**Background**

Families and tea stalls want to make tea outdoors, away from gas and mains power, with fuel found on the spot. They need a wood-fired samovar: an open, unpressurised water boiler with a tap, a lift-off chimney and a place on top to keep a teapot warm. The maker is a cookware press shop. It sells in the middle of the market, so cost matters, but the product must look good on a table.

**Goals**

- Hold at least 4.5 litres with the water 20 mm below the rim.
- Bring a full load from 15 °C to the boil within 35 minutes on twigs, cones or charcoal.
- Fill a 200 ml glass within 10 seconds when full. A glass 130 mm tall must stand under the spout.
- The tap stays where it is set and needs no more than 10 N at the fingertip.
- Carry a full teapot of 1.5 kg with a flat base 120 mm across, without smothering the fire.
- Let no ash fall on the table. Ash is removed without tools once the samovar is cold.

**Constraints**

- 20,000 a year.
- Packed size: 400 × 400 mm and 480 mm high without the chimney. No loose part is longer than 450 mm.
- Empty mass, with chimney, at most 4 kg.
- Two people or one may lift it full. Each handle takes 160 N upward without visible lasting bend.
- Full, with the chimney on, it stands on a 10° slope.
- The fuel bed takes a 50 N poke while hot.
- Handles and knobs can be held with bare hands.
- Everything that touches the water suits drinking water. Tar from the smoke must not reach the water.
- Steam must never build up pressure.
- Press tools pay at this volume. Welding is hand work, so watertight seams must be few.

# The design

**What the boil demands**

I size the tank for a little over 5 litres. Heating 5.3 kg by 85 °C takes 5.3 × 4.19 × 85 = 1,890 kJ, or 0.9 kW over 35 minutes. Full, the samovar weighs about 8.5 kg, or 83 N, so 160 N on one handle is about twice the whole weight.

**Fire inside the water**

One choice is a flat-bottomed pot over a fire. At a tank diameter of 207 mm its floor offers 0.034 m². An upright fire tube through the water offers about 0.05 m², and I expect about 1.1 kW through it. At the same heat per area the flat floor gives 0.74 kW and a boil in 42 minutes, which is too slow. The tube wins.

A straight 60 mm tube leaves little room for fuel, and a straight 90 mm tube takes water space and makes chimney and lid opening wide. I therefore use a Ø90 firebox that narrows at 45° to a Ø60.3 flue.

The fire tube is fixed only at its foot. The flue slides in the lid's collar, so it is free to grow with heat.

**A glass under the spout**

With the tank low on short feet, a spout 130 mm up would leave well over 2 litres below the tap. The height limit has room for a pedestal, so the tank floor goes 124 mm up and the tap axis 168 mm. The outlet is then 152 mm above the table.

The pedestal is hollow and does two more jobs. Ten holes in its neck, about 980 mm² together, admit air. Ash falls through a Ø52 drop into a pan below. The grate's five slots pass 1,083 mm², so the neck's holes are the tighter of the two.

A narrow waist between two wide ends cannot come off one punch. The pedestal is therefore a neck that widens upward, a stem that widens downward, and a base with four feet. Each centres in the next.

**Tar, steam and the teapot**

A chimney pushed over the flue would let tar run down the outside towards the lid's opening. I put it inside: the flue ends in a Ø62.5 socket, and the Ø62 chimney stands 20 mm deep on a sloped shoulder. Tar runs back to the fire. The chimney is 405 mm long, within the packing limit. With 0.64 m of gas at 300 °C above the grate, the draught is 0.64 × 9.81 × 0.59 = 3.7 Pa.

The crown uses the same socket once the water boils. Its rim stands 41 mm above the flue, and ten side holes let the gas out under a teapot.

The lid is held by its weight alone. About 3.4 N over 0.044 m² lifts at under 80 Pa, so pressure cannot build. A channel under its edge drips condensate back into the tank.

**Sheet where it earns its weight**

All sheet is stainless 304. At 1.21 mm throughout, the shells and the chimney would add about 1.6 kg to a product of about 3 kg and break the mass limit. Tank, neck and stem are 0.76 mm, lid and crown 0.61 mm, and the chimney 0.46 mm. Firebox and base keep 1.21 mm.

The grate is 1.9 mm. A 50 N poke on one 5 mm bar, 50 mm long and fixed at its ends, gives 50 × 50 / 8 = 312 Nmm over 3.0 mm³, or 104 MPa. Hot 304 yields near 110 MPa. The grate lies loose in a well of the tank floor, with about 1.7 mm of room across for about 1.1 mm of growth. One spot weld stops it rattling.

**A tap that holds its setting**

A lapped, greased taper plug turns 90° between stops and seals metal on metal. A wave spring compressed by 1.9 mm at 8 N/mm pulls it in with 15 N and takes up wear. On the 1:7 cone that is about 210 N against the seat. With friction between 0.1 and 0.3 at 5.5 mm radius and a tip 55 mm out, the finger force is 2 to 7 N.

The wall is pressed flat at the tap. Two flats on the shank key it in the wall, and a silicone gasket is squeezed from 2 to 1.6 mm round a metal land.

**Handles clear of the lid**

Each bracket is one piece of 1.52 mm sheet with two arms round a beech grip. At 160 N each arm carries 80 N. At its weakest section, about 16 mm deep and 35 mm from the load, bending is about 45 MPa. Eight spot welds join the bracket to the tank.

**What each process asks**

At 20,000 a year, dies pay. Tank, firebox, neck, stem, base, lid, crown and ash pan are drawn, so their walls are straight or taper one way and corners are round. The tank's wall opens 1° towards the mouth, and its holes are pierced last. Drawing the firebox leaves no seam in the hottest wet wall, and the draw's rim becomes its foot flange. The flue is sawn from stock tube, grooved 0.3 mm deep for the fill mark and expanded into the firebox. The chimney is rolled and seam welded.

The tap body is forged and machined, and the plug is turned from bar. Grips and knobs are turned in beech, and the lever is phenolic moulded over a steel stud. Rods, dome nuts, hanger bolts, spring, stop pin, lock nut, back nut and its washer are bought.

**Order of assembly**

The flue is expanded into the firebox and welded all round. The grate goes into the tank's well, the fire tube stands over it, and its flange is welded all round. Both watertight welds are laid from the water side, so no crevice stays wet. Brackets are spot welded on and the tank is leak tested.

Base, stem, neck and tank are then stitch welded on dry metal, pickled and buffed. The tap is built up and mounted from the front; its back nut has about 46 mm of free space before the firebox. Grips, ash pan, lid and crown follow. The chimney's grip is pushed onto straight wire, which is then bent, flattened at its ends and spot welded to the chimney.

**Check against the brief**

- **Capacity:** met, 5.3 litres against 4.5 with the water 20 mm below the rim, and 4.6 at the fill mark. The sums for boil and weight keep the 5.3. About 0.8 litre lies below the tap and must be poured out.
- **Boil:** to be tested. 1,890 kJ at 1.1 kW is 29 minutes.
- **Filling a glass:** to be tested. From the fill mark, a 133 mm head through the Ø6 port, at 0.7 of the ideal flow, gives about 1.9 litres a minute, or 6 seconds.
- **Glass height:** met, 152 mm under the spout and 147 mm under the plug's tail behind it, for a glass of 130 mm.
- **Tap force and hold:** met by calculation, at most 7 N of the 10 N allowed; friction holds the setting.
- **Teapot:** the rim is Ø111 and the flue cannot be capped, so support is met. How well the fire keeps in is to be tested.
- **Ash:** removal without tools is met: three sprung tongues hold a 44 ml pan, which twists out by hand. Keeping the table clean is to be tested, as fine ash heaped above the pan may sift past the tongues' roots; if it does, the openings there must be covered. The skirt keeps the hand out while the samovar stands, so it must be drained and tilted.
- **Packing:** met, 347 mm across the handles (limit 400), 420 mm high (480), chimney 405 mm (450).
- **Mass:** met, about 3.2 kg where 4 kg is the most.
- **Handles at 160 N:** to be tested. I expect local yield at the spot welds beside the arms and a set below 0.1 mm. A visible one would call for a larger bracket plate.
- **Slope:** met. The foot tips put the tipping edge at least 70 mm from the axis, with the centre of mass about 230 mm up, so it tips near 17°, or 15° as the water shifts. At 10° the water rises about 123 × tan 10° = 22 mm on the low side, so a tank filled to 20 mm below the rim would spill a little, and that water can be boiling. A groove round the flue, 35 mm below the rim, therefore marks the highest fill. Water filled cold swells by about 5 mm up to the boil, so 8 mm then stays free at 10°, to be tested at a rolling boil, and 15 mm × 0.045 m² = 0.68 litre less still leaves 4.6 litres.
- **Poke:** to be tested; the margin is thin, 104 MPa against about 110, and a bar that stays bent means a grate thicker than 1.9 mm.
- **Bare hands:** to be tested. A grip takes two or three fingers, with 24 mm to the lid. The chimney comes off hot, and bare steel wire may need a glove, so its wire loop carries a beech grip, 19 mm thick like the others. A grip only 26 mm off the chimney would leave fingers beside steel far hotter than the lid, so the loop holds it 46 mm off. Its warmth is to be tested with the others.
- **Drinking water:** met. The tap's body and plug are CW724R, a silicon brass with at most 0.1% lead, where CW617N would bring about 2%. The plug's grease is food grade, like the gasket.
- **Tar and pressure:** met by the inner socket and the loose lid.
- **Few watertight seams:** met, two hand welds.
- **Cost:** not costed; the price of parts, hand welding and dies at 20,000 a year has to be worked out before release.

There is no cap to snuff the fire, so it must burn down. A longer chimney would draw better but pack worse.

design.py (build123d, millimetres) builds the pieces and their assembly, and ends with product, the parts list, where each made piece names the folder of its shop programs. Its other words: bodies: what moves as one, the first standing still; joins: how the copies of a body hold; joints: a tree, each at 0 in the pose drawn; after: joints that move first; holds_by: the pair that keeps a setting, or hand, or load; loose: taken away before the rest moves; stops: copies that meet at the end of a range; order: each copy with the way it comes from, and how far; show: about six seconds of the product at work; beside: lies by the product; bends: pressed aside as the other moves; carries: the load of its use; yearly: how many are made in a year; spec: the ratings, loads, sizes and flows of such a product; turn: leaves its place by turning.

FILE: design.py
"""Wood-fired stainless samovar, 5 litres, with its chimney standing beside it."""
from math import cos, radians, sin, tan

from build123d import *


# Sheet gauges
PIPE_T, LID_T, SHELL_T, HEAVY_T, PLATE_T, GRATE_T = 0.46, 0.61, 0.76, 1.21, 1.52, 1.9
M4, M4_PITCH, M4_CLEAR, M5, M5_PITCH, M5_CLEAR, M6, M6_PITCH = 4, 0.7, 4.5, 5, 0.8, 5.5, 6, 1  # threads

# Heights above the table
BASE_Z, WAIST_Z, FLOOR_Z, TAP_Z, BRACKET_Z, RIM_Z, LID_Z, CUP_Z, CROWN_Z = 36, 80, 124, 168, 277, 335.5, 377.5, 379.5, 420

# Fire tube: the firebox stands on its flange; the flue is expanded tight in its collar and belled out below it
FIRE_R, FLANGE_R, FLANGE_Z, KNEE_Z, KNEE_R, FIRE_TOP = 45, 59, FLOOR_Z + SHELL_T + HEAVY_T, 261, 5, 270
FLUE_D, FLUE_WALL, FLUE_PLAY, BELL, FLUE_TOP = 60.325, 1, 0.2, 2.5, LID_Z + 1
FLUE_R, LAP_T = FLUE_D / 2 - FLUE_WALL, FLUE_WALL + HEAVY_T
LAP_R, BELL_Z = FLUE_R + FLUE_PLAY, KNEE_Z - LAP_T * tan(radians(45 / 2))
FIRE_COLLAR_R = LAP_R + LAP_T

# Crown and chimney stand on the sloped shoulder of a socket inside the flue, so tar runs back to the fire
SPIGOT_R, SOCKET_R, SOCKET_Z, SOCKET_SLOPE = 31, 31.25, FLUE_TOP - 20, 30
SHOULDER = [(r, SOCKET_Z + (r - SPIGOT_R) / tan(radians(SOCKET_SLOPE)), corner) for r, corner in ((FLUE_R, 2.5), (SOCKET_R, 1.5))]
FLUE = [(LAP_R + BELL, BELL_Z - BELL, 0), (LAP_R, BELL_Z, KNEE_R + LAP_T), (LAP_R, FIRE_TOP + 1, 10), (FLUE_R, FIRE_TOP + 3, 10), *SHOULDER, (SOCKET_R, FLUE_TOP, 0)]
MARK_Z, MARK_W, MARK_CUT = RIM_Z - 35, 1.5, 0.3  # the fill mark, a groove round the flue, keeps boiling water in on a slope

# Grate: it lies free to grow in a dry well of the tank's floor, under the firebox's flange, with all slots over the ash drop
GRATE_D, LEDGE_R, WELL_Z = 102, 42, FLOOR_Z - 2.3
SLOT_W, SLOT_PITCH, SLOT_LENGTHS = 5, 10, (34, 50, 54, 50, 34)
SLOTS = [((i - len(SLOT_LENGTHS) // 2) * SLOT_PITCH, length) for i, length in enumerate(SLOT_LENGTHS)]
WAIST_HOLE, DROP_L = 55, 3  # the ash drop is a collar that centres the neck in the stem
DROP_R = WAIST_HOLE / 2 - SHELL_T

# Tank
TANK_R, WALL_DRAFT, BAND_R, BEAD_R = 105, 1, 124, 127.5
SEAT_Y, SEAT_H, SEAT_RAMP = 102, 30, 8  # flat behind the tap's collar

LID_R, LID_TURN, KNOB_R, KNOB_Z, KNOB_TILT = 130, 71, 112, 342, 13
LID_COLLAR_R = 33.3  # the dome runs into a rounded, upturned collar that finds the flue
DRIP_R0, DRIP_R1, DRIP_Z = 118.2, 121.1, RIM_Z - 5  # a channel enters the tank and returns the condensate
BLISTER_R, BLISTER_H, STEAM_D, STEAM_TILT = 7, 3, 4, 30
KNOB_H = 32
KNOB = [(10.5, 0, 0), (11, 18.5, 4), (15.3, 23, 3), (10.2, KNOB_H, 3), (0, KNOB_H, 0)]
BOLT_L, BOLT_OUT, PILOT_D, PILOT_L = 25, 4.8, 3, 21  # hanger bolt and its hole
BOLT_IN = BOLT_L - BOLT_OUT

# Neck and crown; a quarter of each air hole as (across, up, corner radius)
NECK_HOLE = [(3.7, 0, 7), (4.7, 3.3, 0.5), (3.1, 4.3, 0.8), (2.1, 7.1, 2.9)]
CROWN_HOLE = [(5.5, 0, 30), (5.9, 5.3, 0.9), (4.1, 6, 1), (2.5, 9.4, 3.9)]
AIR_HOLES, NECK_HOLE_Z, CROWN_HOLE_Z = 10, 101, 396.5
NECK_R, CROWN_R, CROWN_TURN = 56, 55, 6
NOSE_R, THROAT_D = 2.5, 55  # the crown's spigot is rounded to find the flue
NOSE_Z = SOCKET_Z + NOSE_R * (tan(radians(SOCKET_SLOPE / 2)) - 1)

# Base: each leg is the back of a round form that leans in from under its foot; the sunk deck centres the stem
SKIRT_R, SKIRT_DRAFT, SKIRT_H, LEG_BLEND, STEM_R, DECK_Z = 61.5, 20, 50, 5, 55.5, BASE_Z - SHELL_T
SKIRT = [(SKIRT_R + SKIRT_H * tan(radians(SKIRT_DRAFT)), BASE_Z - SKIRT_H, 0), (SKIRT_R, BASE_Z, 4), (STEM_R + 1.9, BASE_Z, 2.5), (STEM_R + 0.6, DECK_Z, 1.5)]
LEGS, LEG_AT, LEG_Z, LEG_SLOPE, RIB_AT, RIB_TILT = 4, 83.5, -13, 36, (12.8, 0, 10), 9
LEG = [(16.5, -17, 0), (24.3, -1, 22), (17.8, 14, 12), (23.6, 39, 14), (24, 46, 0)]
RIB = [(4, 0, 0), (6.5, 26, 16), (2.5, 33, 0)]
SCALLOP = [(0, 16, 0.8), (14, 11.5, 11), (24.5, 26.5, 6), (43, 13, 25), (49.5, -1, 0)]

# Ash pan: a six-sided cup to grip. Its tongues rise through slots in the deck and ride up on it until their roots meet the slots' ends;
# its flange then covers the slots. The tongue's underside as (along, height, corner radius)
ASH_HOLE, PAN_R, PAN_FLATS, PAN_CORNER, PAN_BEND, PAN_H, PAN_Z = 62, 52, 66, 10, 2.5, 13, DECK_Z - HEAVY_T
TONGUES, TONGUE_R0, TONGUE_R1, TONGUE_ARC, TONGUE_PLAY, RELIEF, TWIST, ROOT_ARC = 3, 42, 48, 40, 0.6, 2, 42, 2.5
TONGUE_PRESS = 0.5  # each tongue presses with 3.5 N; it is drawn unsprung, so far into the deck
TONGUE = [(-5, PAN_Z - SHELL_T, 0), (0, PAN_Z - SHELL_T, 2 * SHELL_T), (0, DECK_Z + 1, SHELL_T), (22, DECK_Z - TONGUE_PRESS, 3), (33, DECK_Z + 2.5, 0)]


def wall_r(z):
    return TANK_R + (z - BRACKET_Z) * tan(radians(WALL_DRAFT))


def plug_r(z):
    return (PLUG_D + z * TAPER) / 2


def on_lid(s):
    """The point of the lid's outer band that lies s down the slope from a knob."""
    return KNOB_R + s * cos(radians(KNOB_TILT)), KNOB_Z - s * sin(radians(KNOB_TILT))


# Outer faces of the drawn shells, from the axis outward, as (radius, height, corner radius)
TANK = [(LEDGE_R, WELL_Z, 0), (NECK_R - 3, WELL_Z, 2), (NECK_R - 1.6, FLOOR_Z, 1.4), (FLANGE_R + 3, FLOOR_Z, 8), (83, 140, 10), (wall_r(144), 144, 13),
        (wall_r(296), 296, 3), (BAND_R, 303, 10), (BAND_R, RIM_Z - SHELL_T, 1.6), (BEAD_R, RIM_Z - SHELL_T, 1.6), (BEAD_R, 332.8, 0)]
FIREBOX = [(FIRE_COLLAR_R, FIRE_TOP, 0), (FIRE_COLLAR_R, KNEE_Z, KNEE_R), (FIRE_R, KNEE_Z - FIRE_R + FIRE_COLLAR_R, 10),
           (FIRE_R, FLANGE_Z, 5), (FLANGE_R, FLANGE_Z, 0)]
LID = [(LID_COLLAR_R, LID_Z, 0), (LID_COLLAR_R, 374.5, 4), (52, 366.5, 6), (56.5, 359, 2), (76.5, 355, 3), (79.5, 352, 2), (98.5, 347.5, 3), (*on_lid(-11.5), 2),
       (*on_lid(6), 2.8), (DRIP_R0, DRIP_Z, 1.4), (DRIP_R1, DRIP_Z, 1.4), (DRIP_R1, RIM_Z + LID_T, 2), (LID_R, RIM_Z + LID_T, 2), (LID_R, 334, 0)]
CROWN = [(THROAT_D / 2, NOSE_Z, 0), (SPIGOT_R, NOSE_Z, NOSE_R), (SPIGOT_R, CUP_Z, 1.3), (42.5, CUP_Z, 8), (46.5, 409, 2), (49.3, 411, 2),
         (50.7, CROWN_Z - LID_T, 2), (CROWN_R, CROWN_Z - LID_T, 1.8), (CROWN_R, 417.5, 0)]
NECK = [(DROP_R, WAIST_Z - DROP_L, 0), (DROP_R, WAIST_Z, SHELL_T), (34, WAIST_Z, 6), (37.5, 88, 2), (43, 90.5, 4), (45.5, 114, 10), (NECK_R, 119, 3), (NECK_R, FLOOR_Z, 0)]
STEM = [(WAIST_HOLE / 2, WAIST_Z, 0), (31, WAIST_Z, 2.5), (33, 58, 35), (50.3, 41, 4), (52, BASE_Z, 2), (STEM_R, BASE_Z, 0)]

# Handles: the arm as (out from the wall, up, corner radius), half the plate as (across, up, corner radius)
GRIP_L, GRIP_R, GRIP_OUT, GRIP_UP, EYE_R, ROD_L = 54, 9.3, 57.5, 50, 10, 68
ARM_Y, ROOT_H, WRAP, WRAP_R, BEND_R = GRIP_L / 2 + PLATE_T, 10.5, 9.5, 55, 3
WRAP_Y = TANK_R * tan(radians(WRAP / 2))
HEEL = (WRAP_Y - ARM_Y) * tan(radians(WRAP))
ARM = [(19, ROOT_H, 4), (18.5, 36, 1), (21.5, 38, 1), (35, GRIP_UP + EYE_R, 26),
       *[(GRIP_OUT + EYE_R, GRIP_UP + up, EYE_R - 0.1) for up in (EYE_R, -EYE_R)], (41, GRIP_UP - EYE_R, 6), (39, 9, 5), (23, -5, 40), (4, -ROOT_H, 10)]
PLATE = [(0, 17, 12), (21, ROOT_H, 1), (21, -ROOT_H, 1), (0, -38, 12)]
GRIP_END = [(6.8, 18.5, 3), (GRIP_R, 22.5, 3), (GRIP_R, GRIP_L / 2, 0)]
GRIP = [*[(r, -z, corner) for r, z, corner in reversed(GRIP_END)], (11.4, 0, 65), *GRIP_END]

# Tap, about the crossing of plug and passage
TAP_Y, BARREL_H, BARREL_D0, BARREL_D1, SPOUT_D, SPOUT_OUT, SPOUT_DROP = 132.5, 22, 13.5, 15.5, 12.5, 30, 16
SPOUT_R = 8
COLLAR_D, COLLAR_RIM, FLARE_L, TAP_BLEND = 21, 2, 10, 2
SHANK_D, SHANK_PITCH, SHANK_L, SHANK_HOLE, BACK_NUT_FLATS, BACK_NUT_H = 13.157, 1.337, 12, 13.5, 22, 6  # G1/4
SHANK_FLATS, LAND_D = 11.5, 16  # flats key the shank in the wall, and the back nut draws the wall tight on a land
BACKING_D, BACKING_BORE, BACKING_T = 27, 13.5, 2.4  # a washer spreads the tap's leverage over the wall
GASKET_D, GASKET_T, SQUEEZE = 22, 2, 0.4  # round the land, the collar presses a fifth into the gasket
LAND_Y = TAP_Y - SEAT_Y
COLLAR_Y = LAND_Y - GASKET_T + SQUEEZE
BORE_D, BORE_SHORT, PORT_D, PLUG_D, TAPER = 7, 1.5, 6, 11, 1 / 7  # passage and lapped, greased cone
PIN_D, PIN_L, PIN_OUT, PIN_Z, PIN_HOLE, NOTCH_Z = 4, 10, 8, 9.5, 9, 6.5  # the stop pin swings in a quarter-turn notch behind the plug
WASHER_D, KEY_PLAY, LOCK_FLATS, LOCK_HEX, LOCK_H = 13, 0.2, 10, 4, 6  # the key washer turns with the plug, so the lock nut stays set
WAVE_D, WAVE_BORE, WAVE_FREE, WAVE_GAP, WAVE_RATE = 9, 7, 3.8, 1.9, 8  # three soft turns pull the plug in with 15 N
TAIL_Z0, TAIL_Z1, TAIL_THREAD, TAIL_FLATS, CHAMFER = -20.5, -10, 8, 5, 0.5  # the plug's keyed tail
HEAD_D, HEAD_FLATS, FLATS_Z, HEAD_Z, BUTTON_D, BUTTON_Z, LEVER_Z = 12.7, 11, 17.5, 30, 9.5, 32, 24
FERRULE_D, FERRULE_T, LEVER_L, LEVER_D0, LEVER_D1, LEVER_DOME = 12.5, 1.5, 48, 11.5, 15.5, 5
STUD_L, STUD_DRILL, STUD_TAP, STUD_HOLE, CORE_D, CORE_L = 6.4, 4.2, 7.7, 9, 6.35, 40  # the lever's stud
PLUG = [(M6 / 2 - CHAMFER, TAIL_Z0, 0), (M6 / 2, TAIL_Z0 + CHAMFER, 0), (M6 / 2, TAIL_Z1, 0), (plug_r(TAIL_Z1), TAIL_Z1, 0),
        (HEAD_D / 2, (HEAD_D - PLUG_D) / TAPER, 0), (HEAD_D / 2, HEAD_Z, 0.5), (BUTTON_D / 2, HEAD_Z, 0.5), (BUTTON_D / 2, BUTTON_Z, 1), (0, BUTTON_Z, 0)]

# Chimney; its welded seam is not drawn
CHIMNEY_AT, CHIMNEY_TURN, CHIMNEY_L = (134, -122), -45, 405
WIRE_D, LOOP_Z0, LOOP_Z1, LOOP_OUT, LOOP_SLOPE, LOOP_R = 4.5, 152, 275, 86.5, 33, 18
LOOP_GRIP_Z, GRIP_PRESS = 226.5, 0.05  # the grip sits tight on the straight between the loop's bends
FOOT_L, FOOT_FLAT, FOOT_R = 15, 5, 4.5
WIRE_X = SPIGOT_R + WIRE_D / 2
LOOP = [(WIRE_X, LOOP_Z1 - FOOT_L, 0), (WIRE_X, LOOP_Z1, FOOT_R), (LOOP_OUT, LOOP_Z1, LOOP_R),
        (LOOP_OUT, LOOP_Z0 + (LOOP_OUT - WIRE_X) * tan(radians(LOOP_SLOPE)), LOOP_R), (WIRE_X, LOOP_Z0, FOOT_R), (WIRE_X, LOOP_Z0 - FOOT_L, 0)]

UP = (Align.CENTER, Align.CENTER, Align.MIN)
DOWN = (Align.CENTER, Align.CENTER, Align.MAX)
KNOB_SEAT = Pos(KNOB_R, 0, KNOB_Z) * Rot(0, KNOB_TILT, 0)
BLISTER = Rot(0, 0, 90) * KNOB_SEAT * Pos(-2, 0, BLISTER_H - BLISTER_R)
STEAM_HOLE = Plane(BLISTER * Rot(-STEAM_TILT, 0, 0))


def outline(corners):
    """A face from (x, y, corner radius)."""
    with BuildSketch() as face:
        with BuildLine():
            FilletPolyline([c[:2] for c in corners], radius=[c[2] for c in corners], close=True)
        make_face()
    return face.sketch


def sheet_section(corners, t):
    """The section of a sheet that lies left of a line through (x, y, corner radius); right of it if t is negative."""
    with BuildSketch() as section:
        with BuildLine():
            FilletPolyline([c[:2] for c in corners], radius=[c[2] for c in corners[1:-1]])
            offset(amount=abs(t), side=Side.LEFT if t > 0 else Side.RIGHT)
        make_face()
    return section.sketch


def revolved(section):
    with BuildPart() as body:
        with BuildSketch(Plane.XZ):
            add(section)
        revolve(axis=Axis.Z)
    return body.part


def mirrored(half):
    """Corners on +x and their mirror image."""
    return half + [(-x, y, r) for x, y, r in reversed(half) if x]


def turned(profile, inset=0):
    """The full round body inside a profile, or inset below it."""
    with BuildSketch() as section:
        add(outline(mirrored(profile)))
        if inset:
            offset(amount=-inset)
        split(bisect_by=Plane.YZ)
    return revolved(section.sketch)


def radial_planes(count, z=0):
    return [Plane(place * Pos(0, 0, z) * Plane.YZ.location) for place in PolarLocations(0, count).local_locations]


def air_hole(quarter):
    return outline(mirrored([(x, -y, r) for x, y, r in quarter[:0:-1]] + quarter))


def vented_cup(profile, t, hole, hole_z):
    with BuildPart() as cup:
        add(revolved(sheet_section(profile, t)))
        with BuildSketch(*radial_planes(AIR_HOLES, hole_z)):
            add(air_hole(hole))
        extrude(amount=TANK_R, mode=Mode.SUBTRACT)
    return cup.part


def keyed_hole(d, flats):
    with BuildSketch() as hole:
        Circle(d / 2)
        Rectangle(flats + KEY_PLAY, 2 * d, mode=Mode.INTERSECT)
    return hole.sketch


def drawn_tank(profile=TANK):
    def seat(y):
        return outline([(-y, FLOOR_Z, 0), (-y, TAP_Z + SEAT_H / 2, 0), (-y - 2, TAP_Z + SEAT_H / 2 + SEAT_RAMP, 0), (-BAND_R, TAP_Z, 0)])

    with BuildPart() as tank:
        add(revolved(outline([(0, FLOOR_Z, 0), *TANK[3:6], (TANK_R, BRACKET_Z, 0), (0, BRACKET_Z, 0)])))
        extrude(Plane.YZ * seat(SEAT_Y - SHELL_T), SEAT_H, both=True, mode=Mode.INTERSECT)
        add(revolved(sheet_section(profile, SHELL_T)))
        extrude(Plane.YZ * seat(SEAT_Y), SEAT_H, both=True, mode=Mode.SUBTRACT)
    return tank.part


def make_tank():
    with BuildPart() as tank:
        add(drawn_tank())
        with BuildSketch(Plane.XZ), Locations((0, TAP_Z)):
            add(keyed_hole(SHANK_HOLE, SHANK_FLATS), rotation=90)
        extrude(amount=BAND_R, mode=Mode.SUBTRACT)
    return tank.part


def make_firebox():
    return revolved(sheet_section(FIREBOX, -HEAVY_T))


def make_flue():
    r0, r1 = FLUE_D / 2 - MARK_CUT, FLUE_D / 2 + 1
    with BuildPart() as flue:
        add(revolved(sheet_section(FLUE, -FLUE_WALL)))
        add(revolved(outline([(r0, MARK_Z - MARK_W, 0), (r1, MARK_Z - MARK_W, 0), (r1, MARK_Z, 0), (r0, MARK_Z, 0)])), mode=Mode.SUBTRACT)
    return flue.part


def make_grate():
    with BuildPart() as grate:
        with BuildSketch():
            Circle(GRATE_D / 2)
            for y, length in SLOTS:
                with Locations((0, y)):
                    SlotOverall(length, SLOT_W, mode=Mode.SUBTRACT)
        extrude(amount=GRATE_T)
    return grate.part


def make_neck():
    return vented_cup(NECK, SHELL_T, NECK_HOLE, NECK_HOLE_Z)


def make_stem():
    return revolved(sheet_section(STEM, -SHELL_T))


def base_form(inset=0):
    """All that lies under the base's outer face, or inset below it."""
    with BuildPart() as form:
        add(turned(SKIRT, inset))
        with PolarLocations(LEG_AT, LEGS, 180 / LEGS), Locations(Pos(0, 0, LEG_Z) * Rot(0, LEG_SLOPE - 90, 0)):
            add(turned(LEG, inset))
            with Locations(Pos(RIB_AT) * Rot(0, RIB_TILT, 0)):
                add(turned(RIB, inset))
        split(bisect_by=Plane.XY.offset(-2))
        skirt = form.faces().filter_by(GeomType.CONE).sort_by(SortBy.AREA)[-1]
        fillet(skirt.edges().filter_by(GeomType.BSPLINE), LEG_BLEND + inset)
    return form.part


def sectors(r0, r1, start, end):
    """A piece of a ring between two angles, at each of the ash pan's tongues."""
    with BuildSketch() as ring:
        with PolarLocations(0, TONGUES):
            Polygon((0, 0), *[Vector(2 * r1, 0).rotate(Axis.Z, angle) for angle in (start, end)], align=None)
        Circle(r1, mode=Mode.INTERSECT)
        Circle(r0, mode=Mode.SUBTRACT)
        fillet(ring.vertices(), TONGUE_PLAY)
    return ring.sketch


def tongue_slots():
    return sectors(TONGUE_R0 - TONGUE_PLAY, TONGUE_R1 + TONGUE_PLAY, -TWIST - ROOT_ARC, 0)


def make_base():
    with BuildPart() as base:
        add(base_form())
        add(base_form(HEAVY_T), mode=Mode.SUBTRACT)
        split(bisect_by=Plane.XY)
        for side in (Plane.XZ, Plane.YZ):
            extrude(side * outline(mirrored(SCALLOP)), TANK_R, both=True, mode=Mode.SUBTRACT)
        with BuildSketch(Plane.XY.offset(BASE_Z)):
            Circle(ASH_HOLE / 2)
            add(tongue_slots())
        extrude(amount=-2 * HEAVY_T, mode=Mode.SUBTRACT)
    return base.part


def pan_form(inset=0, flange=PAN_R):
    """All that lies over the ash pan's underside, or inset above it."""
    with BuildPart() as form:
        with BuildSketch(Plane.XY.offset(PAN_Z - PAN_H + inset)) as plan:
            RegularPolygon(PAN_FLATS / 2 - inset, 6, major_radius=False)
            fillet(plan.vertices(), PAN_CORNER - inset)
        extrude(amount=PAN_H)
        with Locations((0, 0, PAN_Z - SHELL_T + inset)):
            Cylinder(flange, PAN_H, align=UP)
        mouth = form.faces().filter_by(Plane.XY).sort_by(Axis.Z)[1].inner_wires()[0]
        fillet(mouth.edges(), PAN_BEND - SHELL_T + inset)
        fillet(form.edges().group_by(Axis.Z)[0], PAN_BEND - inset)
    return form.part


def on_tongues(section, stock=0):
    """What a section along a tongue fills at each of them, with stock on its edges."""
    with BuildPart() as tongues:
        with BuildSketch(*[plane.offset(TONGUE_R0 / 2) for plane in radial_planes(TONGUES)]):
            add(section)
        extrude(amount=PAN_R)
        extrude(sectors(TONGUE_R0 - stock, TONGUE_R1 + stock, -2 * ROOT_ARC, TONGUE_ARC + stock), WAIST_Z, mode=Mode.INTERSECT)
    return tongues.part


def make_ash_pan():
    with BuildPart() as pan:
        add(pan_form())
        add(pan_form(SHELL_T), mode=Mode.SUBTRACT)
        extrude(sectors(TONGUE_R0 - RELIEF, PAN_R + RELIEF, -ROOT_ARC, TWIST + ROOT_ARC), WAIST_Z, mode=Mode.SUBTRACT)
        add(on_tongues(sheet_section(TONGUE, SHELL_T)))
    return pan.part


def drawn_lid(profile=LID):
    with BuildPart() as lid:
        with Locations(BLISTER):
            Sphere(BLISTER_R)
            split(bisect_by=Plane(BLISTER).offset(BLISTER_R - BLISTER_H - LID_T / 2))
        add(revolved(sheet_section(profile, -LID_T)))
        with Locations(BLISTER):
            Sphere(BLISTER_R - LID_T, mode=Mode.SUBTRACT)
    return lid.part


def make_lid():
    with BuildPart() as lid:
        add(drawn_lid())
        with PolarLocations(0, 2), Locations(KNOB_SEAT):
            Cylinder(M4_CLEAR / 2, 4, mode=Mode.SUBTRACT)
        with Locations(STEAM_HOLE):
            Cylinder(STEAM_D / 2, BLISTER_R + 1, align=UP, mode=Mode.SUBTRACT)
    return lid.part


def make_crown():
    return vented_cup(CROWN, LID_T, CROWN_HOLE, CROWN_HOLE_Z)

def drilled(d, depth, angle=118):
    """What a drill takes out, from z = 0 down."""
    return revolved(outline([(0, 0, 0), (0, -depth - d / 2 / tan(radians(angle / 2)), 0), (d / 2, -depth, 0), (d / 2, 0, 0)]))


def make_knob():
    with BuildPart() as knob:
        add(revolved(outline([(0, 0, 0), *KNOB])))
        add(drilled(PILOT_D, PILOT_L), rotation=(180, 0, 0), mode=Mode.SUBTRACT)
    return knob.part


def make_bracket():
    reach = 2 * GRIP_OUT
    half = [(reach, ARM_Y, 0), (HEEL, ARM_Y, BEND_R + PLATE_T), (0, WRAP_Y, WRAP_R)]
    with BuildPart() as bracket:
        extrude(Plane.XZ * outline([(HEEL, -ROOT_H, 0), (HEEL, ROOT_H, 0), *ARM]), ARM_Y + 1, both=True)
        extrude(Plane.YZ * outline(mirrored(PLATE)), 2 * PLATE_T, both=True)
        with BuildSketch():
            add(sheet_section(half + [(x, -y, r) for x, y, r in reversed(half)], PLATE_T))
        extrude(amount=reach, both=True, mode=Mode.INTERSECT)
        with Locations((GRIP_OUT, 0, GRIP_UP)):
            Cylinder(M5_CLEAR / 2, ROD_L, rotation=(90, 0, 0), mode=Mode.SUBTRACT)
    return bracket.part


def make_grip(bore=M5_CLEAR):
    return revolved(outline([(bore / 2, -GRIP_L / 2, 0), *GRIP, (bore / 2, GRIP_L / 2, 0)]))

def tap_form(stock=0):
    """The solid outside of the tap, with stock on the faces that are machined."""
    back, end, shank = COLLAR_Y + stock, COLLAR_Y + SHANK_L + stock, SHANK_D / 2 + stock
    land = [(LAND_D / 2 + stock, back), (LAND_D / 2 + stock, LAND_Y + stock), (shank, LAND_Y + stock)]
    flare = stock * (BARREL_D1 - BARREL_D0) / BARREL_H / 2
    with BuildPart() as form:
        with BuildLine(Plane.YZ) as path:
            FilletPolyline((0, 0), (-SPOUT_OUT, 0), (-SPOUT_OUT, -SPOUT_DROP - stock), radius=SPOUT_R)
        with BuildSketch(Plane.XZ):
            Circle(SPOUT_D / 2)
        sweep(path=path.line)
        with BuildSketch():
            with BuildLine():
                side = Polyline((COLLAR_D / 2, COLLAR_Y - COLLAR_RIM), (COLLAR_D / 2, back), *land, (shank, end - 1), (shank - 1, end),
                                (0, end), (0, 0), (SPOUT_D / 2, 0), (SPOUT_D / 2, COLLAR_Y - FLARE_L))
                TangentArc(side @ 1, side @ 0, tangent=(0, 1))
            make_face()
        revolve(axis=Axis.Y)
        Cone(BARREL_D0 / 2 - flare, BARREL_D1 / 2 + flare, BARREL_H + 2 * stock)
        fillet(form.edges().filter_by(GeomType.BSPLINE), TAP_BLEND)
    return form.part


def make_tap_body():
    with BuildPart() as body:
        add(tap_form())
        with Locations((-PIN_D / 2, -PIN_D / 2, NOTCH_Z)):
            Box(BARREL_D1, BARREL_D1, BARREL_H, align=Align.MIN, mode=Mode.SUBTRACT)
        with BuildSketch(Plane.ZX.offset(LAND_Y)), PolarLocations(SHANK_FLATS / 2, 2):
            Rectangle(SHANK_D, SHANK_D, align=(Align.MIN, Align.CENTER))
        extrude(amount=SHANK_L, mode=Mode.SUBTRACT)
        Cone(plug_r(-SPOUT_DROP), plug_r(SPOUT_DROP), 2 * SPOUT_DROP, mode=Mode.SUBTRACT)
        with Locations((0, COLLAR_Y + SHANK_L, 0)):
            add(drilled(BORE_D, COLLAR_Y + SHANK_L + SPOUT_OUT - BORE_SHORT), rotation=(-90, 0, 0), mode=Mode.SUBTRACT)
        with Locations((0, -SPOUT_OUT, -SPOUT_DROP)):
            add(drilled(BORE_D, SPOUT_DROP - BORE_SHORT), rotation=(180, 0, 0), mode=Mode.SUBTRACT)
    return body.part


def make_plug():
    with BuildPart() as plug:
        add(revolved(outline([(0, TAIL_Z0, 0), *PLUG])))
        for flats, z, way in ((HEAD_FLATS, FLATS_Z, 1), (TAIL_FLATS, TAIL_Z1, -1)):
            with BuildSketch(Plane.XY.offset(z)), PolarLocations(flats / 2, 2):
                Rectangle(HEAD_D, HEAD_D, align=(Align.MIN, Align.CENTER))
            extrude(amount=way * BARREL_H, mode=Mode.SUBTRACT)
        Cylinder(PORT_D / 2, HEAD_D, rotation=(0, 90, 0), mode=Mode.SUBTRACT)
        with Locations(Pos(HEAD_FLATS / 2, 0, LEVER_Z) * Rot(0, 90, 0)):
            add(drilled(STUD_DRILL, STUD_HOLE, 140), mode=Mode.SUBTRACT)
            Cylinder(M5 / 2, STUD_TAP, align=DOWN, mode=Mode.SUBTRACT)
        with Locations((0, plug_r(PIN_Z) + 1, PIN_Z)):
            add(drilled(PIN_D, PIN_HOLE + 1), rotation=(-90, 0, 0), mode=Mode.SUBTRACT)
    return plug.part


def make_key_washer():
    with BuildPart() as washer:
        Cylinder(WASHER_D / 2, HEAVY_T, align=UP)
        extrude(keyed_hole(M6 + KEY_PLAY, TAIL_FLATS), HEAVY_T, mode=Mode.SUBTRACT)
    return washer.part


def make_gasket():
    return make_ring(GASKET_D, LAND_D, GASKET_T)


def make_lever_stud():
    with BuildPart() as stud:
        Cylinder(M5 / 2, STUD_L, align=DOWN)
        Cylinder(FERRULE_D / 2, FERRULE_T, align=UP)
        Cylinder(CORE_D / 2, FERRULE_T + CORE_L, align=UP)
    return stud.part


def make_lever():
    with BuildPart() as lever:
        with BuildSketch(Plane.XZ):
            with BuildLine():
                side = Polyline((0, LEVER_L), (0, CORE_L), (CORE_D / 2, CORE_L), (CORE_D / 2, 0), (LEVER_D0 / 2, 0), (LEVER_D1 / 2, LEVER_L - LEVER_DOME))
                TangentArc(side @ 0, side @ 1, tangent=(1, 0))
            make_face()
        revolve(axis=Axis.Z)
    return lever.part


def make_chimney():
    return make_ring(2 * SPIGOT_R, 2 * (SPIGOT_R - PIPE_T), CHIMNEY_L)


def make_chimney_handle():
    forged = FOOT_FLAT + 1.2 * WIRE_D
    with BuildPart() as handle:
        with BuildLine(Plane.XZ) as path:
            FilletPolyline([(x, z if r else z + forged) for x, z, r in LOOP], radius=[c[2] for c in LOOP[1:-1]])
        with BuildSketch(Plane(path.line @ 0)):
            Circle(WIRE_D / 2)
        sweep(path=path.line)
        for x, z, _ in (LOOP[0], LOOP[-1]):
            with BuildSketch(Plane((x - 0.3 * WIRE_D, 0, z + FOOT_FLAT))) as foot:
                Rectangle(0.4 * WIRE_D, 1.96 * WIRE_D)
            with BuildSketch(Plane((x, 0, z + forged))):
                Circle(WIRE_D / 2)
            loft()
            extrude(foot.sketch, -FOOT_FLAT)
    return handle.part


def make_chimney_grip():
    return make_grip(WIRE_D - GRIP_PRESS)


def make_ring(outside, bore, height):
    with BuildPart() as ring:
        with BuildSketch():
            Circle(outside / 2)
            Circle(bore / 2, mode=Mode.SUBTRACT)
        extrude(amount=height)
    return ring.part


def make_nut(thread, flats, height):
    with BuildPart() as nut:
        with BuildSketch():
            RegularPolygon(flats / 2, 6, major_radius=False)
        extrude(amount=height)
        add(revolved(outline([(thread / 2, 0, 0), (flats / 2, 0, 0), (flats / 2 + 0.6 * height, height / 2, 0), (flats / 2, height, 0), (thread / 2, height, 0)])), mode=Mode.INTERSECT)
    return nut.part


def make_dome_nut(thread=M5, flats=8):
    hexagon, depth, top, r = 0.8 * thread, 1.2 * thread, 2 * thread, flats / 2 - 0.2
    with BuildPart() as nut:
        add(make_nut(thread, flats, hexagon))
        add(revolved(outline([(thread / 2, hexagon, 0), (r, hexagon, 0), (r, top, r - 0.1), (0, top, 0), (0, depth, 0), (thread / 2, depth, 0)])))
    return nut.part


def make_lock_nut():
    r = LOCK_FLATS / 2 - 0.3
    with BuildPart() as nut:
        add(make_nut(M6, LOCK_FLATS, LOCK_HEX))
        add(revolved(outline([(M6 / 2, LOCK_HEX, 0), (r, LOCK_HEX, 0), (r, LOCK_H, 0.7), (M6 / 2, LOCK_H, 0)])))
    return nut.part


def make_grip_rod():
    with BuildPart() as rod:
        Cylinder(M5 / 2, ROD_L, align=DOWN)
    return rod.part


def make_stop_pin():
    with BuildPart() as pin:
        Cylinder(PIN_D / 2, PIN_L, align=UP)
        chamfer(pin.edges().filter_by(GeomType.CIRCLE), PIN_D / 10)
    return pin.part


def make_knob_bolt():
    return turned([(M4 / 2, -BOLT_OUT, 0), (M4 / 2, BOLT_IN - 3, 0), (0.4, BOLT_IN, 0)])


if __name__ == "__main__":
    pair = [Rot(0, 0, 0), Rot(0, 0, 180)]
    lid = Rot(0, 0, LID_TURN)
    knobs = [lid * side * KNOB_SEAT for side in pair]
    brackets = [side * Pos(TANK_R, 0, BRACKET_Z) * Rot(0, WALL_DRAFT, 0) for side in pair]
    grips = [place * Pos(GRIP_OUT, 0, GRIP_UP) * Rot(90, 0, 0) for place in brackets]
    tap = Pos(0, -TAP_Y, TAP_Z)
    inside = Pos(0, SHELL_T - SEAT_Y, TAP_Z) * Rot(-90, 0, 0)
    tail = tap * Pos(0, 0, -BARREL_H / 2 - HEAVY_T)
    stud = tap * Pos(HEAD_FLATS / 2, 0, LEVER_Z) * Rot(0, 90, 0)
    chimney = Pos(CHIMNEY_AT) * Rot(0, 0, CHIMNEY_TURN)
    bracket, grip, rod, dome_nut = make_bracket(), make_grip(), make_grip_rod(), make_dome_nut()
    knob, knob_bolt, knob_nut = make_knob(), make_knob_bolt(), make_dome_nut(M4, 7)
    assembly = Compound(children=[
        Location() * make_base(),  # Base-1
        Location() * make_stem(),  # Stem-1
        Location() * make_neck(),  # Neck-1
        Location() * make_ash_pan(),  # Ash pan-1
        Location() * make_tank(),  # Tank-1
        Location() * make_firebox(),  # Firebox-1
        Location() * make_flue(),  # Flue-1
        Pos(0, 0, WELL_Z + SHELL_T) * make_grate(),  # Grate-1
        *[place * bracket for place in brackets],  # Bracket
        *[place * grip for place in grips],  # Grip
        *[place * Pos(0, 0, ROD_L / 2) * rod for place in grips],  # Grip rod
        *[place * Rot(end, 0, 0) * Pos(0, 0, ARM_Y) * dome_nut for place in grips for end in (0, 180)],  # Dome nut
        tap * make_tap_body(),  # Tap body-1
        Pos(0, -SEAT_Y, TAP_Z) * Rot(90, 0, 0) * make_gasket(),  # Gasket-1
        inside * make_ring(BACKING_D, BACKING_BORE, BACKING_T),  # Backing washer-1
        inside * Pos(0, 0, BACKING_T) * make_nut(SHANK_D, BACK_NUT_FLATS, BACK_NUT_H),  # Back nut-1
        tap * make_plug(),  # Plug-1
        tap * Pos(0, PIN_OUT, PIN_Z) * Rot(90, 0, 0) * make_stop_pin(),  # Stop pin-1
        tail * make_key_washer(),  # Key washer-1
        tail * Rot(180, 0, 0) * make_ring(WAVE_D, WAVE_BORE, WAVE_GAP),  # Wave washer-1
        tail * Pos(0, 0, -WAVE_GAP) * Rot(180, 0, 0) * make_lock_nut(),  # Lock nut-1
        stud * make_lever_stud(),  # Lever stud-1
        stud * Pos(0, 0, FERRULE_T) * make_lever(),  # Lever-1
        lid * make_lid(),  # Lid-1
        *[place * knob for place in knobs],  # Knob
        *[place * knob_bolt for place in knobs],  # Knob bolt
        *[place * Pos(0, 0, -LID_T) * Rot(180, 0, 0) * knob_nut for place in knobs],  # Knob nut
        Rot(0, 0, CROWN_TURN) * make_crown(),  # Crown-1
        chimney * make_chimney(),  # Chimney-1
        chimney * make_chimney_handle(),  # Chimney handle-1
        chimney * Pos(LOOP_OUT, 0, LOOP_GRIP_Z) * make_chimney_grip(),  # Chimney grip-1
    ])


def made(material, finish, *names):
    return {name: {"folder": name.lower().replace(" ", "_"), "material": material, "finish": finish} for name in names}


def bought(name, **more):
    return {"bought": name, "material": "stainless steel 304", "finish": "stainless steel", **more}


def thread(male, d, pitch, start, end):
    return {"male": male, "d": d, "pitch": pitch, "from": start, "to": end}


def put(copies, way, travel):
    return {"put": copies.split(", "), "from": list(way), "travel": travel}


ABOVE, BELOW, FRONT, BACK, LEFT, RIGHT = (0, 0, 1), (0, 0, -1), (0, -1, 0), (0, 1, 0), (-1, 0, 0), (1, 0, 0)
KNOB_WAYS = {n: Plane(Rot(0, 0, LID_TURN + turn) * KNOB_SEAT).z_dir for n, turn in ((1, 0), (2, 180))}
PIECES = {
    **made("stainless steel 304", "polished stainless steel", "Base", "Stem", "Neck", "Tank", "Bracket", "Lid", "Crown", "Chimney", "Chimney handle", "Lever stud"),
    **made("stainless steel 304", "stainless steel", "Firebox", "Flue", "Grate", "Ash pan", "Key washer"),
    **made("brass CW724R", "chrome", "Tap body", "Plug"),
    **made("beech", "beech", "Grip", "Knob", "Chimney grip"),
    **made("bakelite", "black plastic", "Lever"),
    **made("silicone", "grey rubber", "Gasket"),  # food grade, 70 Shore A; drawn unsqueezed
    "Grip rod": bought(f"ROD M5x{ROD_L}"),
    "Dome nut": bought("DIN1587 M5"),
    "Wave washer": bought(f"crest-to-crest wave spring washer {WAVE_BORE} x {WAVE_D}, free height {WAVE_FREE}, {WAVE_RATE} N/mm",
                          material="stainless spring steel 301"),  # drawn as a plain ring
    "Lock nut": bought("nylon-insert lock nut DIN 985 M6, stainless", threads=[thread(False, M6, M6_PITCH, (0, 0, 0), (0, 0, LOCK_H))]),
    "Knob nut": bought("DIN1587 M4"),
    "Stop pin": bought(f"grooved pin ISO 8740 {PIN_D} x {PIN_L}, stainless"),  # drawn without the three ridges that grip its hole
    "Backing washer": bought("plain washer ASME B18.21.1 1/2 narrow, stainless"),
    "Back nut": bought("pipe nut DIN 431 G1/4, stainless", threads=[thread(False, SHANK_D, SHANK_PITCH, (0, 0, 0), (0, 0, BACK_NUT_H))]),
    "Knob bolt": bought(f"hanger bolt M4 x {BOLT_L}, stainless",
                        threads=[thread(True, M4, M4_PITCH, (0, 0, 0), (0, 0, -BOLT_OUT)), thread(True, M4, -1.8, (0, 0, 0), (0, 0, BOLT_IN))]),
}
PIECES["Flue"]["set"] = True
PIECES["Chimney handle"]["set"] = True  # its wire is bent after the grip is on
PIECES["Ash pan"]["flexible"] = True  # its three tongues are leaf springs
PIECES["Tap body"]["threads"] = [thread(True, SHANK_D, SHANK_PITCH, (0, LAND_Y + 1.5, 0), (0, COLLAR_Y + SHANK_L, 0))]
PIECES["Lever stud"]["threads"] = [thread(True, M5, M5_PITCH, (0, 0, -M5_PITCH), (0, 0, -STUD_L))]
PIECES["Plug"]["threads"] = [thread(False, M5, M5_PITCH, (HEAD_FLATS / 2, 0, LEVER_Z), (HEAD_FLATS / 2 - STUD_TAP, 0, LEVER_Z)),
                             thread(True, M6, M6_PITCH, (0, 0, TAIL_Z0 + TAIL_THREAD), (0, 0, TAIL_Z0))]

product = {
    "name": "Wood-fired samovar, 5 litres, with chimney",
    "yearly": 20000,
    "pieces": PIECES,
    "bodies": {
        "boiler": [],
        "plug": ["Plug-1", "Stop pin-1", "Key washer-1", "Wave washer-1", "Lock nut-1", "Lever stud-1", "Lever-1"],
        "lid": ["Lid-1", "Knob-1", "Knob-2", "Knob bolt-1", "Knob bolt-2", "Knob nut-1", "Knob nut-2"],
        "crown": ["Crown-1"],
        "pan": ["Ash pan-1"],
    },
    "joins": [
        ["Stem-1", "Base-1", "weld"], ["Neck-1", "Stem-1", "weld"], ["Tank-1", "Neck-1", "weld"],  # TIG stitches, on dry metal
        ["Flue-1", "Firebox-1", "weld"], ["Firebox-1", "Tank-1", "weld"],  # TIG all round from the water side, watertight
        ["Bracket-1", "Tank-1", "weld"], ["Bracket-2", "Tank-1", "weld"], ["Chimney handle-1", "Chimney-1", "weld"],  # spots, eight to a bracket
        ["Grate-1", "Tank-1", "weld"],  # one spot on the ledge, against rattling
        ["Lever-1", "Lever stud-1", "overmould"],  # on a knurl that is drawn plain
        ["Stop pin-1", "Plug-1", "press"], ["Chimney grip-1", "Chimney handle-1", "press"],
        *[[f"Dome nut-{n}", f"Grip rod-{(n + 1) // 2}", "glue"] for n in (1, 2, 3, 4)],  # threadlocker here and on the next line
        *[[f"Knob nut-{n}", f"Knob bolt-{n}", "glue"] for n in (1, 2)], ["Lever stud-1", "Plug-1", "glue"],
    ],
    "joints": [
        {"name": "tap", "type": "hinge", "on": "boiler", "moves": "plug", "at": [0, -TAP_Y, TAP_Z], "axis": BELOW, "range": [0, 90], "holds_by": ["Plug-1", "Tap body-1"]},
        {"name": "crown", "type": "slide", "on": "boiler", "moves": "crown", "at": [0, 0, LID_Z], "axis": ABOVE, "range": [0, 120], "loose": True},
        {"name": "lid", "type": "slide", "on": "boiler", "moves": "lid", "at": [0, 0, RIM_Z], "axis": ABOVE, "range": [0, 80], "loose": True, "after": {"crown": 120}},
        {"name": "pan", "type": "hinge", "on": "boiler", "moves": "pan", "at": [0, 0, PAN_Z], "axis": BELOW, "range": [0, TWIST],
         "holds_by": ["Ash pan-1", "Base-1"]},  # at the end of the twist it comes away downward
    ],
    "bends": [["Ash pan-1", "Base-1"]],
    "beside": ["Chimney-1", "Chimney handle-1", "Chimney grip-1"],  # while the fire burns it stands in the flue in the crown's place
    "stops": [{"joint": "tap", "at": end, "between": ["Stop pin-1", "Tap body-1"]} for end in (0, 90)]
             + [{"joint": "pan", "at": 0, "between": ["Ash pan-1", "Base-1"]}],
    "order": [
        {"put": ["Base-1"]}, put("Stem-1", ABOVE, 20), put("Neck-1", ABOVE, 20),
        {"group": "fire tube", "steps": [{"put": ["Firebox-1"]}, put("Flue-1", ABOVE, 20)]},
        {"group": "tank", "steps": [{"put": ["Tank-1"]}, put("Grate-1", ABOVE, 230), put("@fire tube", ABOVE, 230),
                                    put("Bracket-1", RIGHT, 40), put("Bracket-2", LEFT, 40)]},
        put("@tank", ABOVE, 20),
        {"group": "lever", "steps": [{"put": ["Lever stud-1"]}, put("Lever-1", RIGHT, 50)]},  # moulded in place
        {"group": "plug", "steps": [{"put": ["Plug-1"]}, put("Stop pin-1", BACK, 15)]},
        {"group": "tap", "steps": [{"put": ["Tap body-1"]}, put("@plug", ABOVE, 40), put("Key washer-1", BELOW, 15), put("Wave washer-1", BELOW, 15),
                                   put("Lock nut-1", BELOW, 15), put("@lever", RIGHT, 15), put("Gasket-1", BACK, 15)]},
        put("@tap", FRONT, 40), put("Backing washer-1", BACK, 15), put("Back nut-1", BACK, 15),
        put("Grip-1, Grip-2", ABOVE, 30), put("Grip rod-1, Grip rod-2", FRONT, 70), put("Dome nut-1, Dome nut-4", FRONT, 15), put("Dome nut-2, Dome nut-3", BACK, 15),
        {**put("Ash pan-1", BELOW, BASE_Z + 5), "turn": {"at": [0, 0, PAN_Z], "axis": BELOW, "angle": TWIST}},
        *[{"group": f"knob {n}", "steps": [{"put": [f"Knob-{n}"]}, put(f"Knob bolt-{n}", -way, 30)]} for n, way in KNOB_WAYS.items()],
        {"group": "lid", "steps": [{"put": ["Lid-1"]}, *[step for n, way in KNOB_WAYS.items() for step in (put(f"@knob {n}", way, 15), put(f"Knob nut-{n}", -way, 15))]]},
        put("@lid", ABOVE, 80), put("Crown-1", ABOVE, 30),
        {"group": "chimney handle", "steps": [{"put": ["Chimney grip-1"]}, put("Chimney handle-1", ABOVE, 20)]},
        {"group": "chimney", "steps": [{"put": ["Chimney-1"]}, put("@chimney handle", Vector(1, 0).rotate(Axis.Z, CHIMNEY_TURN), 20)]},
        put("@chimney", ABOVE, 20),
    ],
    "show": [{"move": {joint: to}, "seconds": 1} for joint, to in (("crown", 120), ("lid", 80), ("lid", 0), ("crown", 0), ("tap", 90), ("tap", 0))],
    "carries": [{"on": ["Tank-1"], "newtons": 53}, {"on": ["Crown-1"], "newtons": 15}],  # the water and a full teapot
    "spec": {
        "size": [None, None, CROWN_Z], "grams": 3200, "hot": {"Grate-1": 600, "Flue-1": 300},
        "loads": [{"on": f"Grip-{n}", "newtons": 160, "way": ABOVE} for n in (1, 2)] + [{"joint": "tap", "newtons": 100}, {"on": "Grate-1", "newtons": 50, "way": BELOW}],
        "flows": [{"of": "water", "bar": 0.013, "in": [0, COLLAR_Y + SHANK_L - TAP_Y - 1, TAP_Z], "out": [0, -TAP_Y - SPOUT_OUT, TAP_Z - SPOUT_DROP + 1],
                   "open": {"tap": 90}, "shut": {"tap": 0}, "bore": 5.5},
                  {"of": "air", "bar": 0, "in": [FIRE_R - 5, 0, NECK_HOLE_Z], "out": [0, 0, LID_Z]}],
    },
}
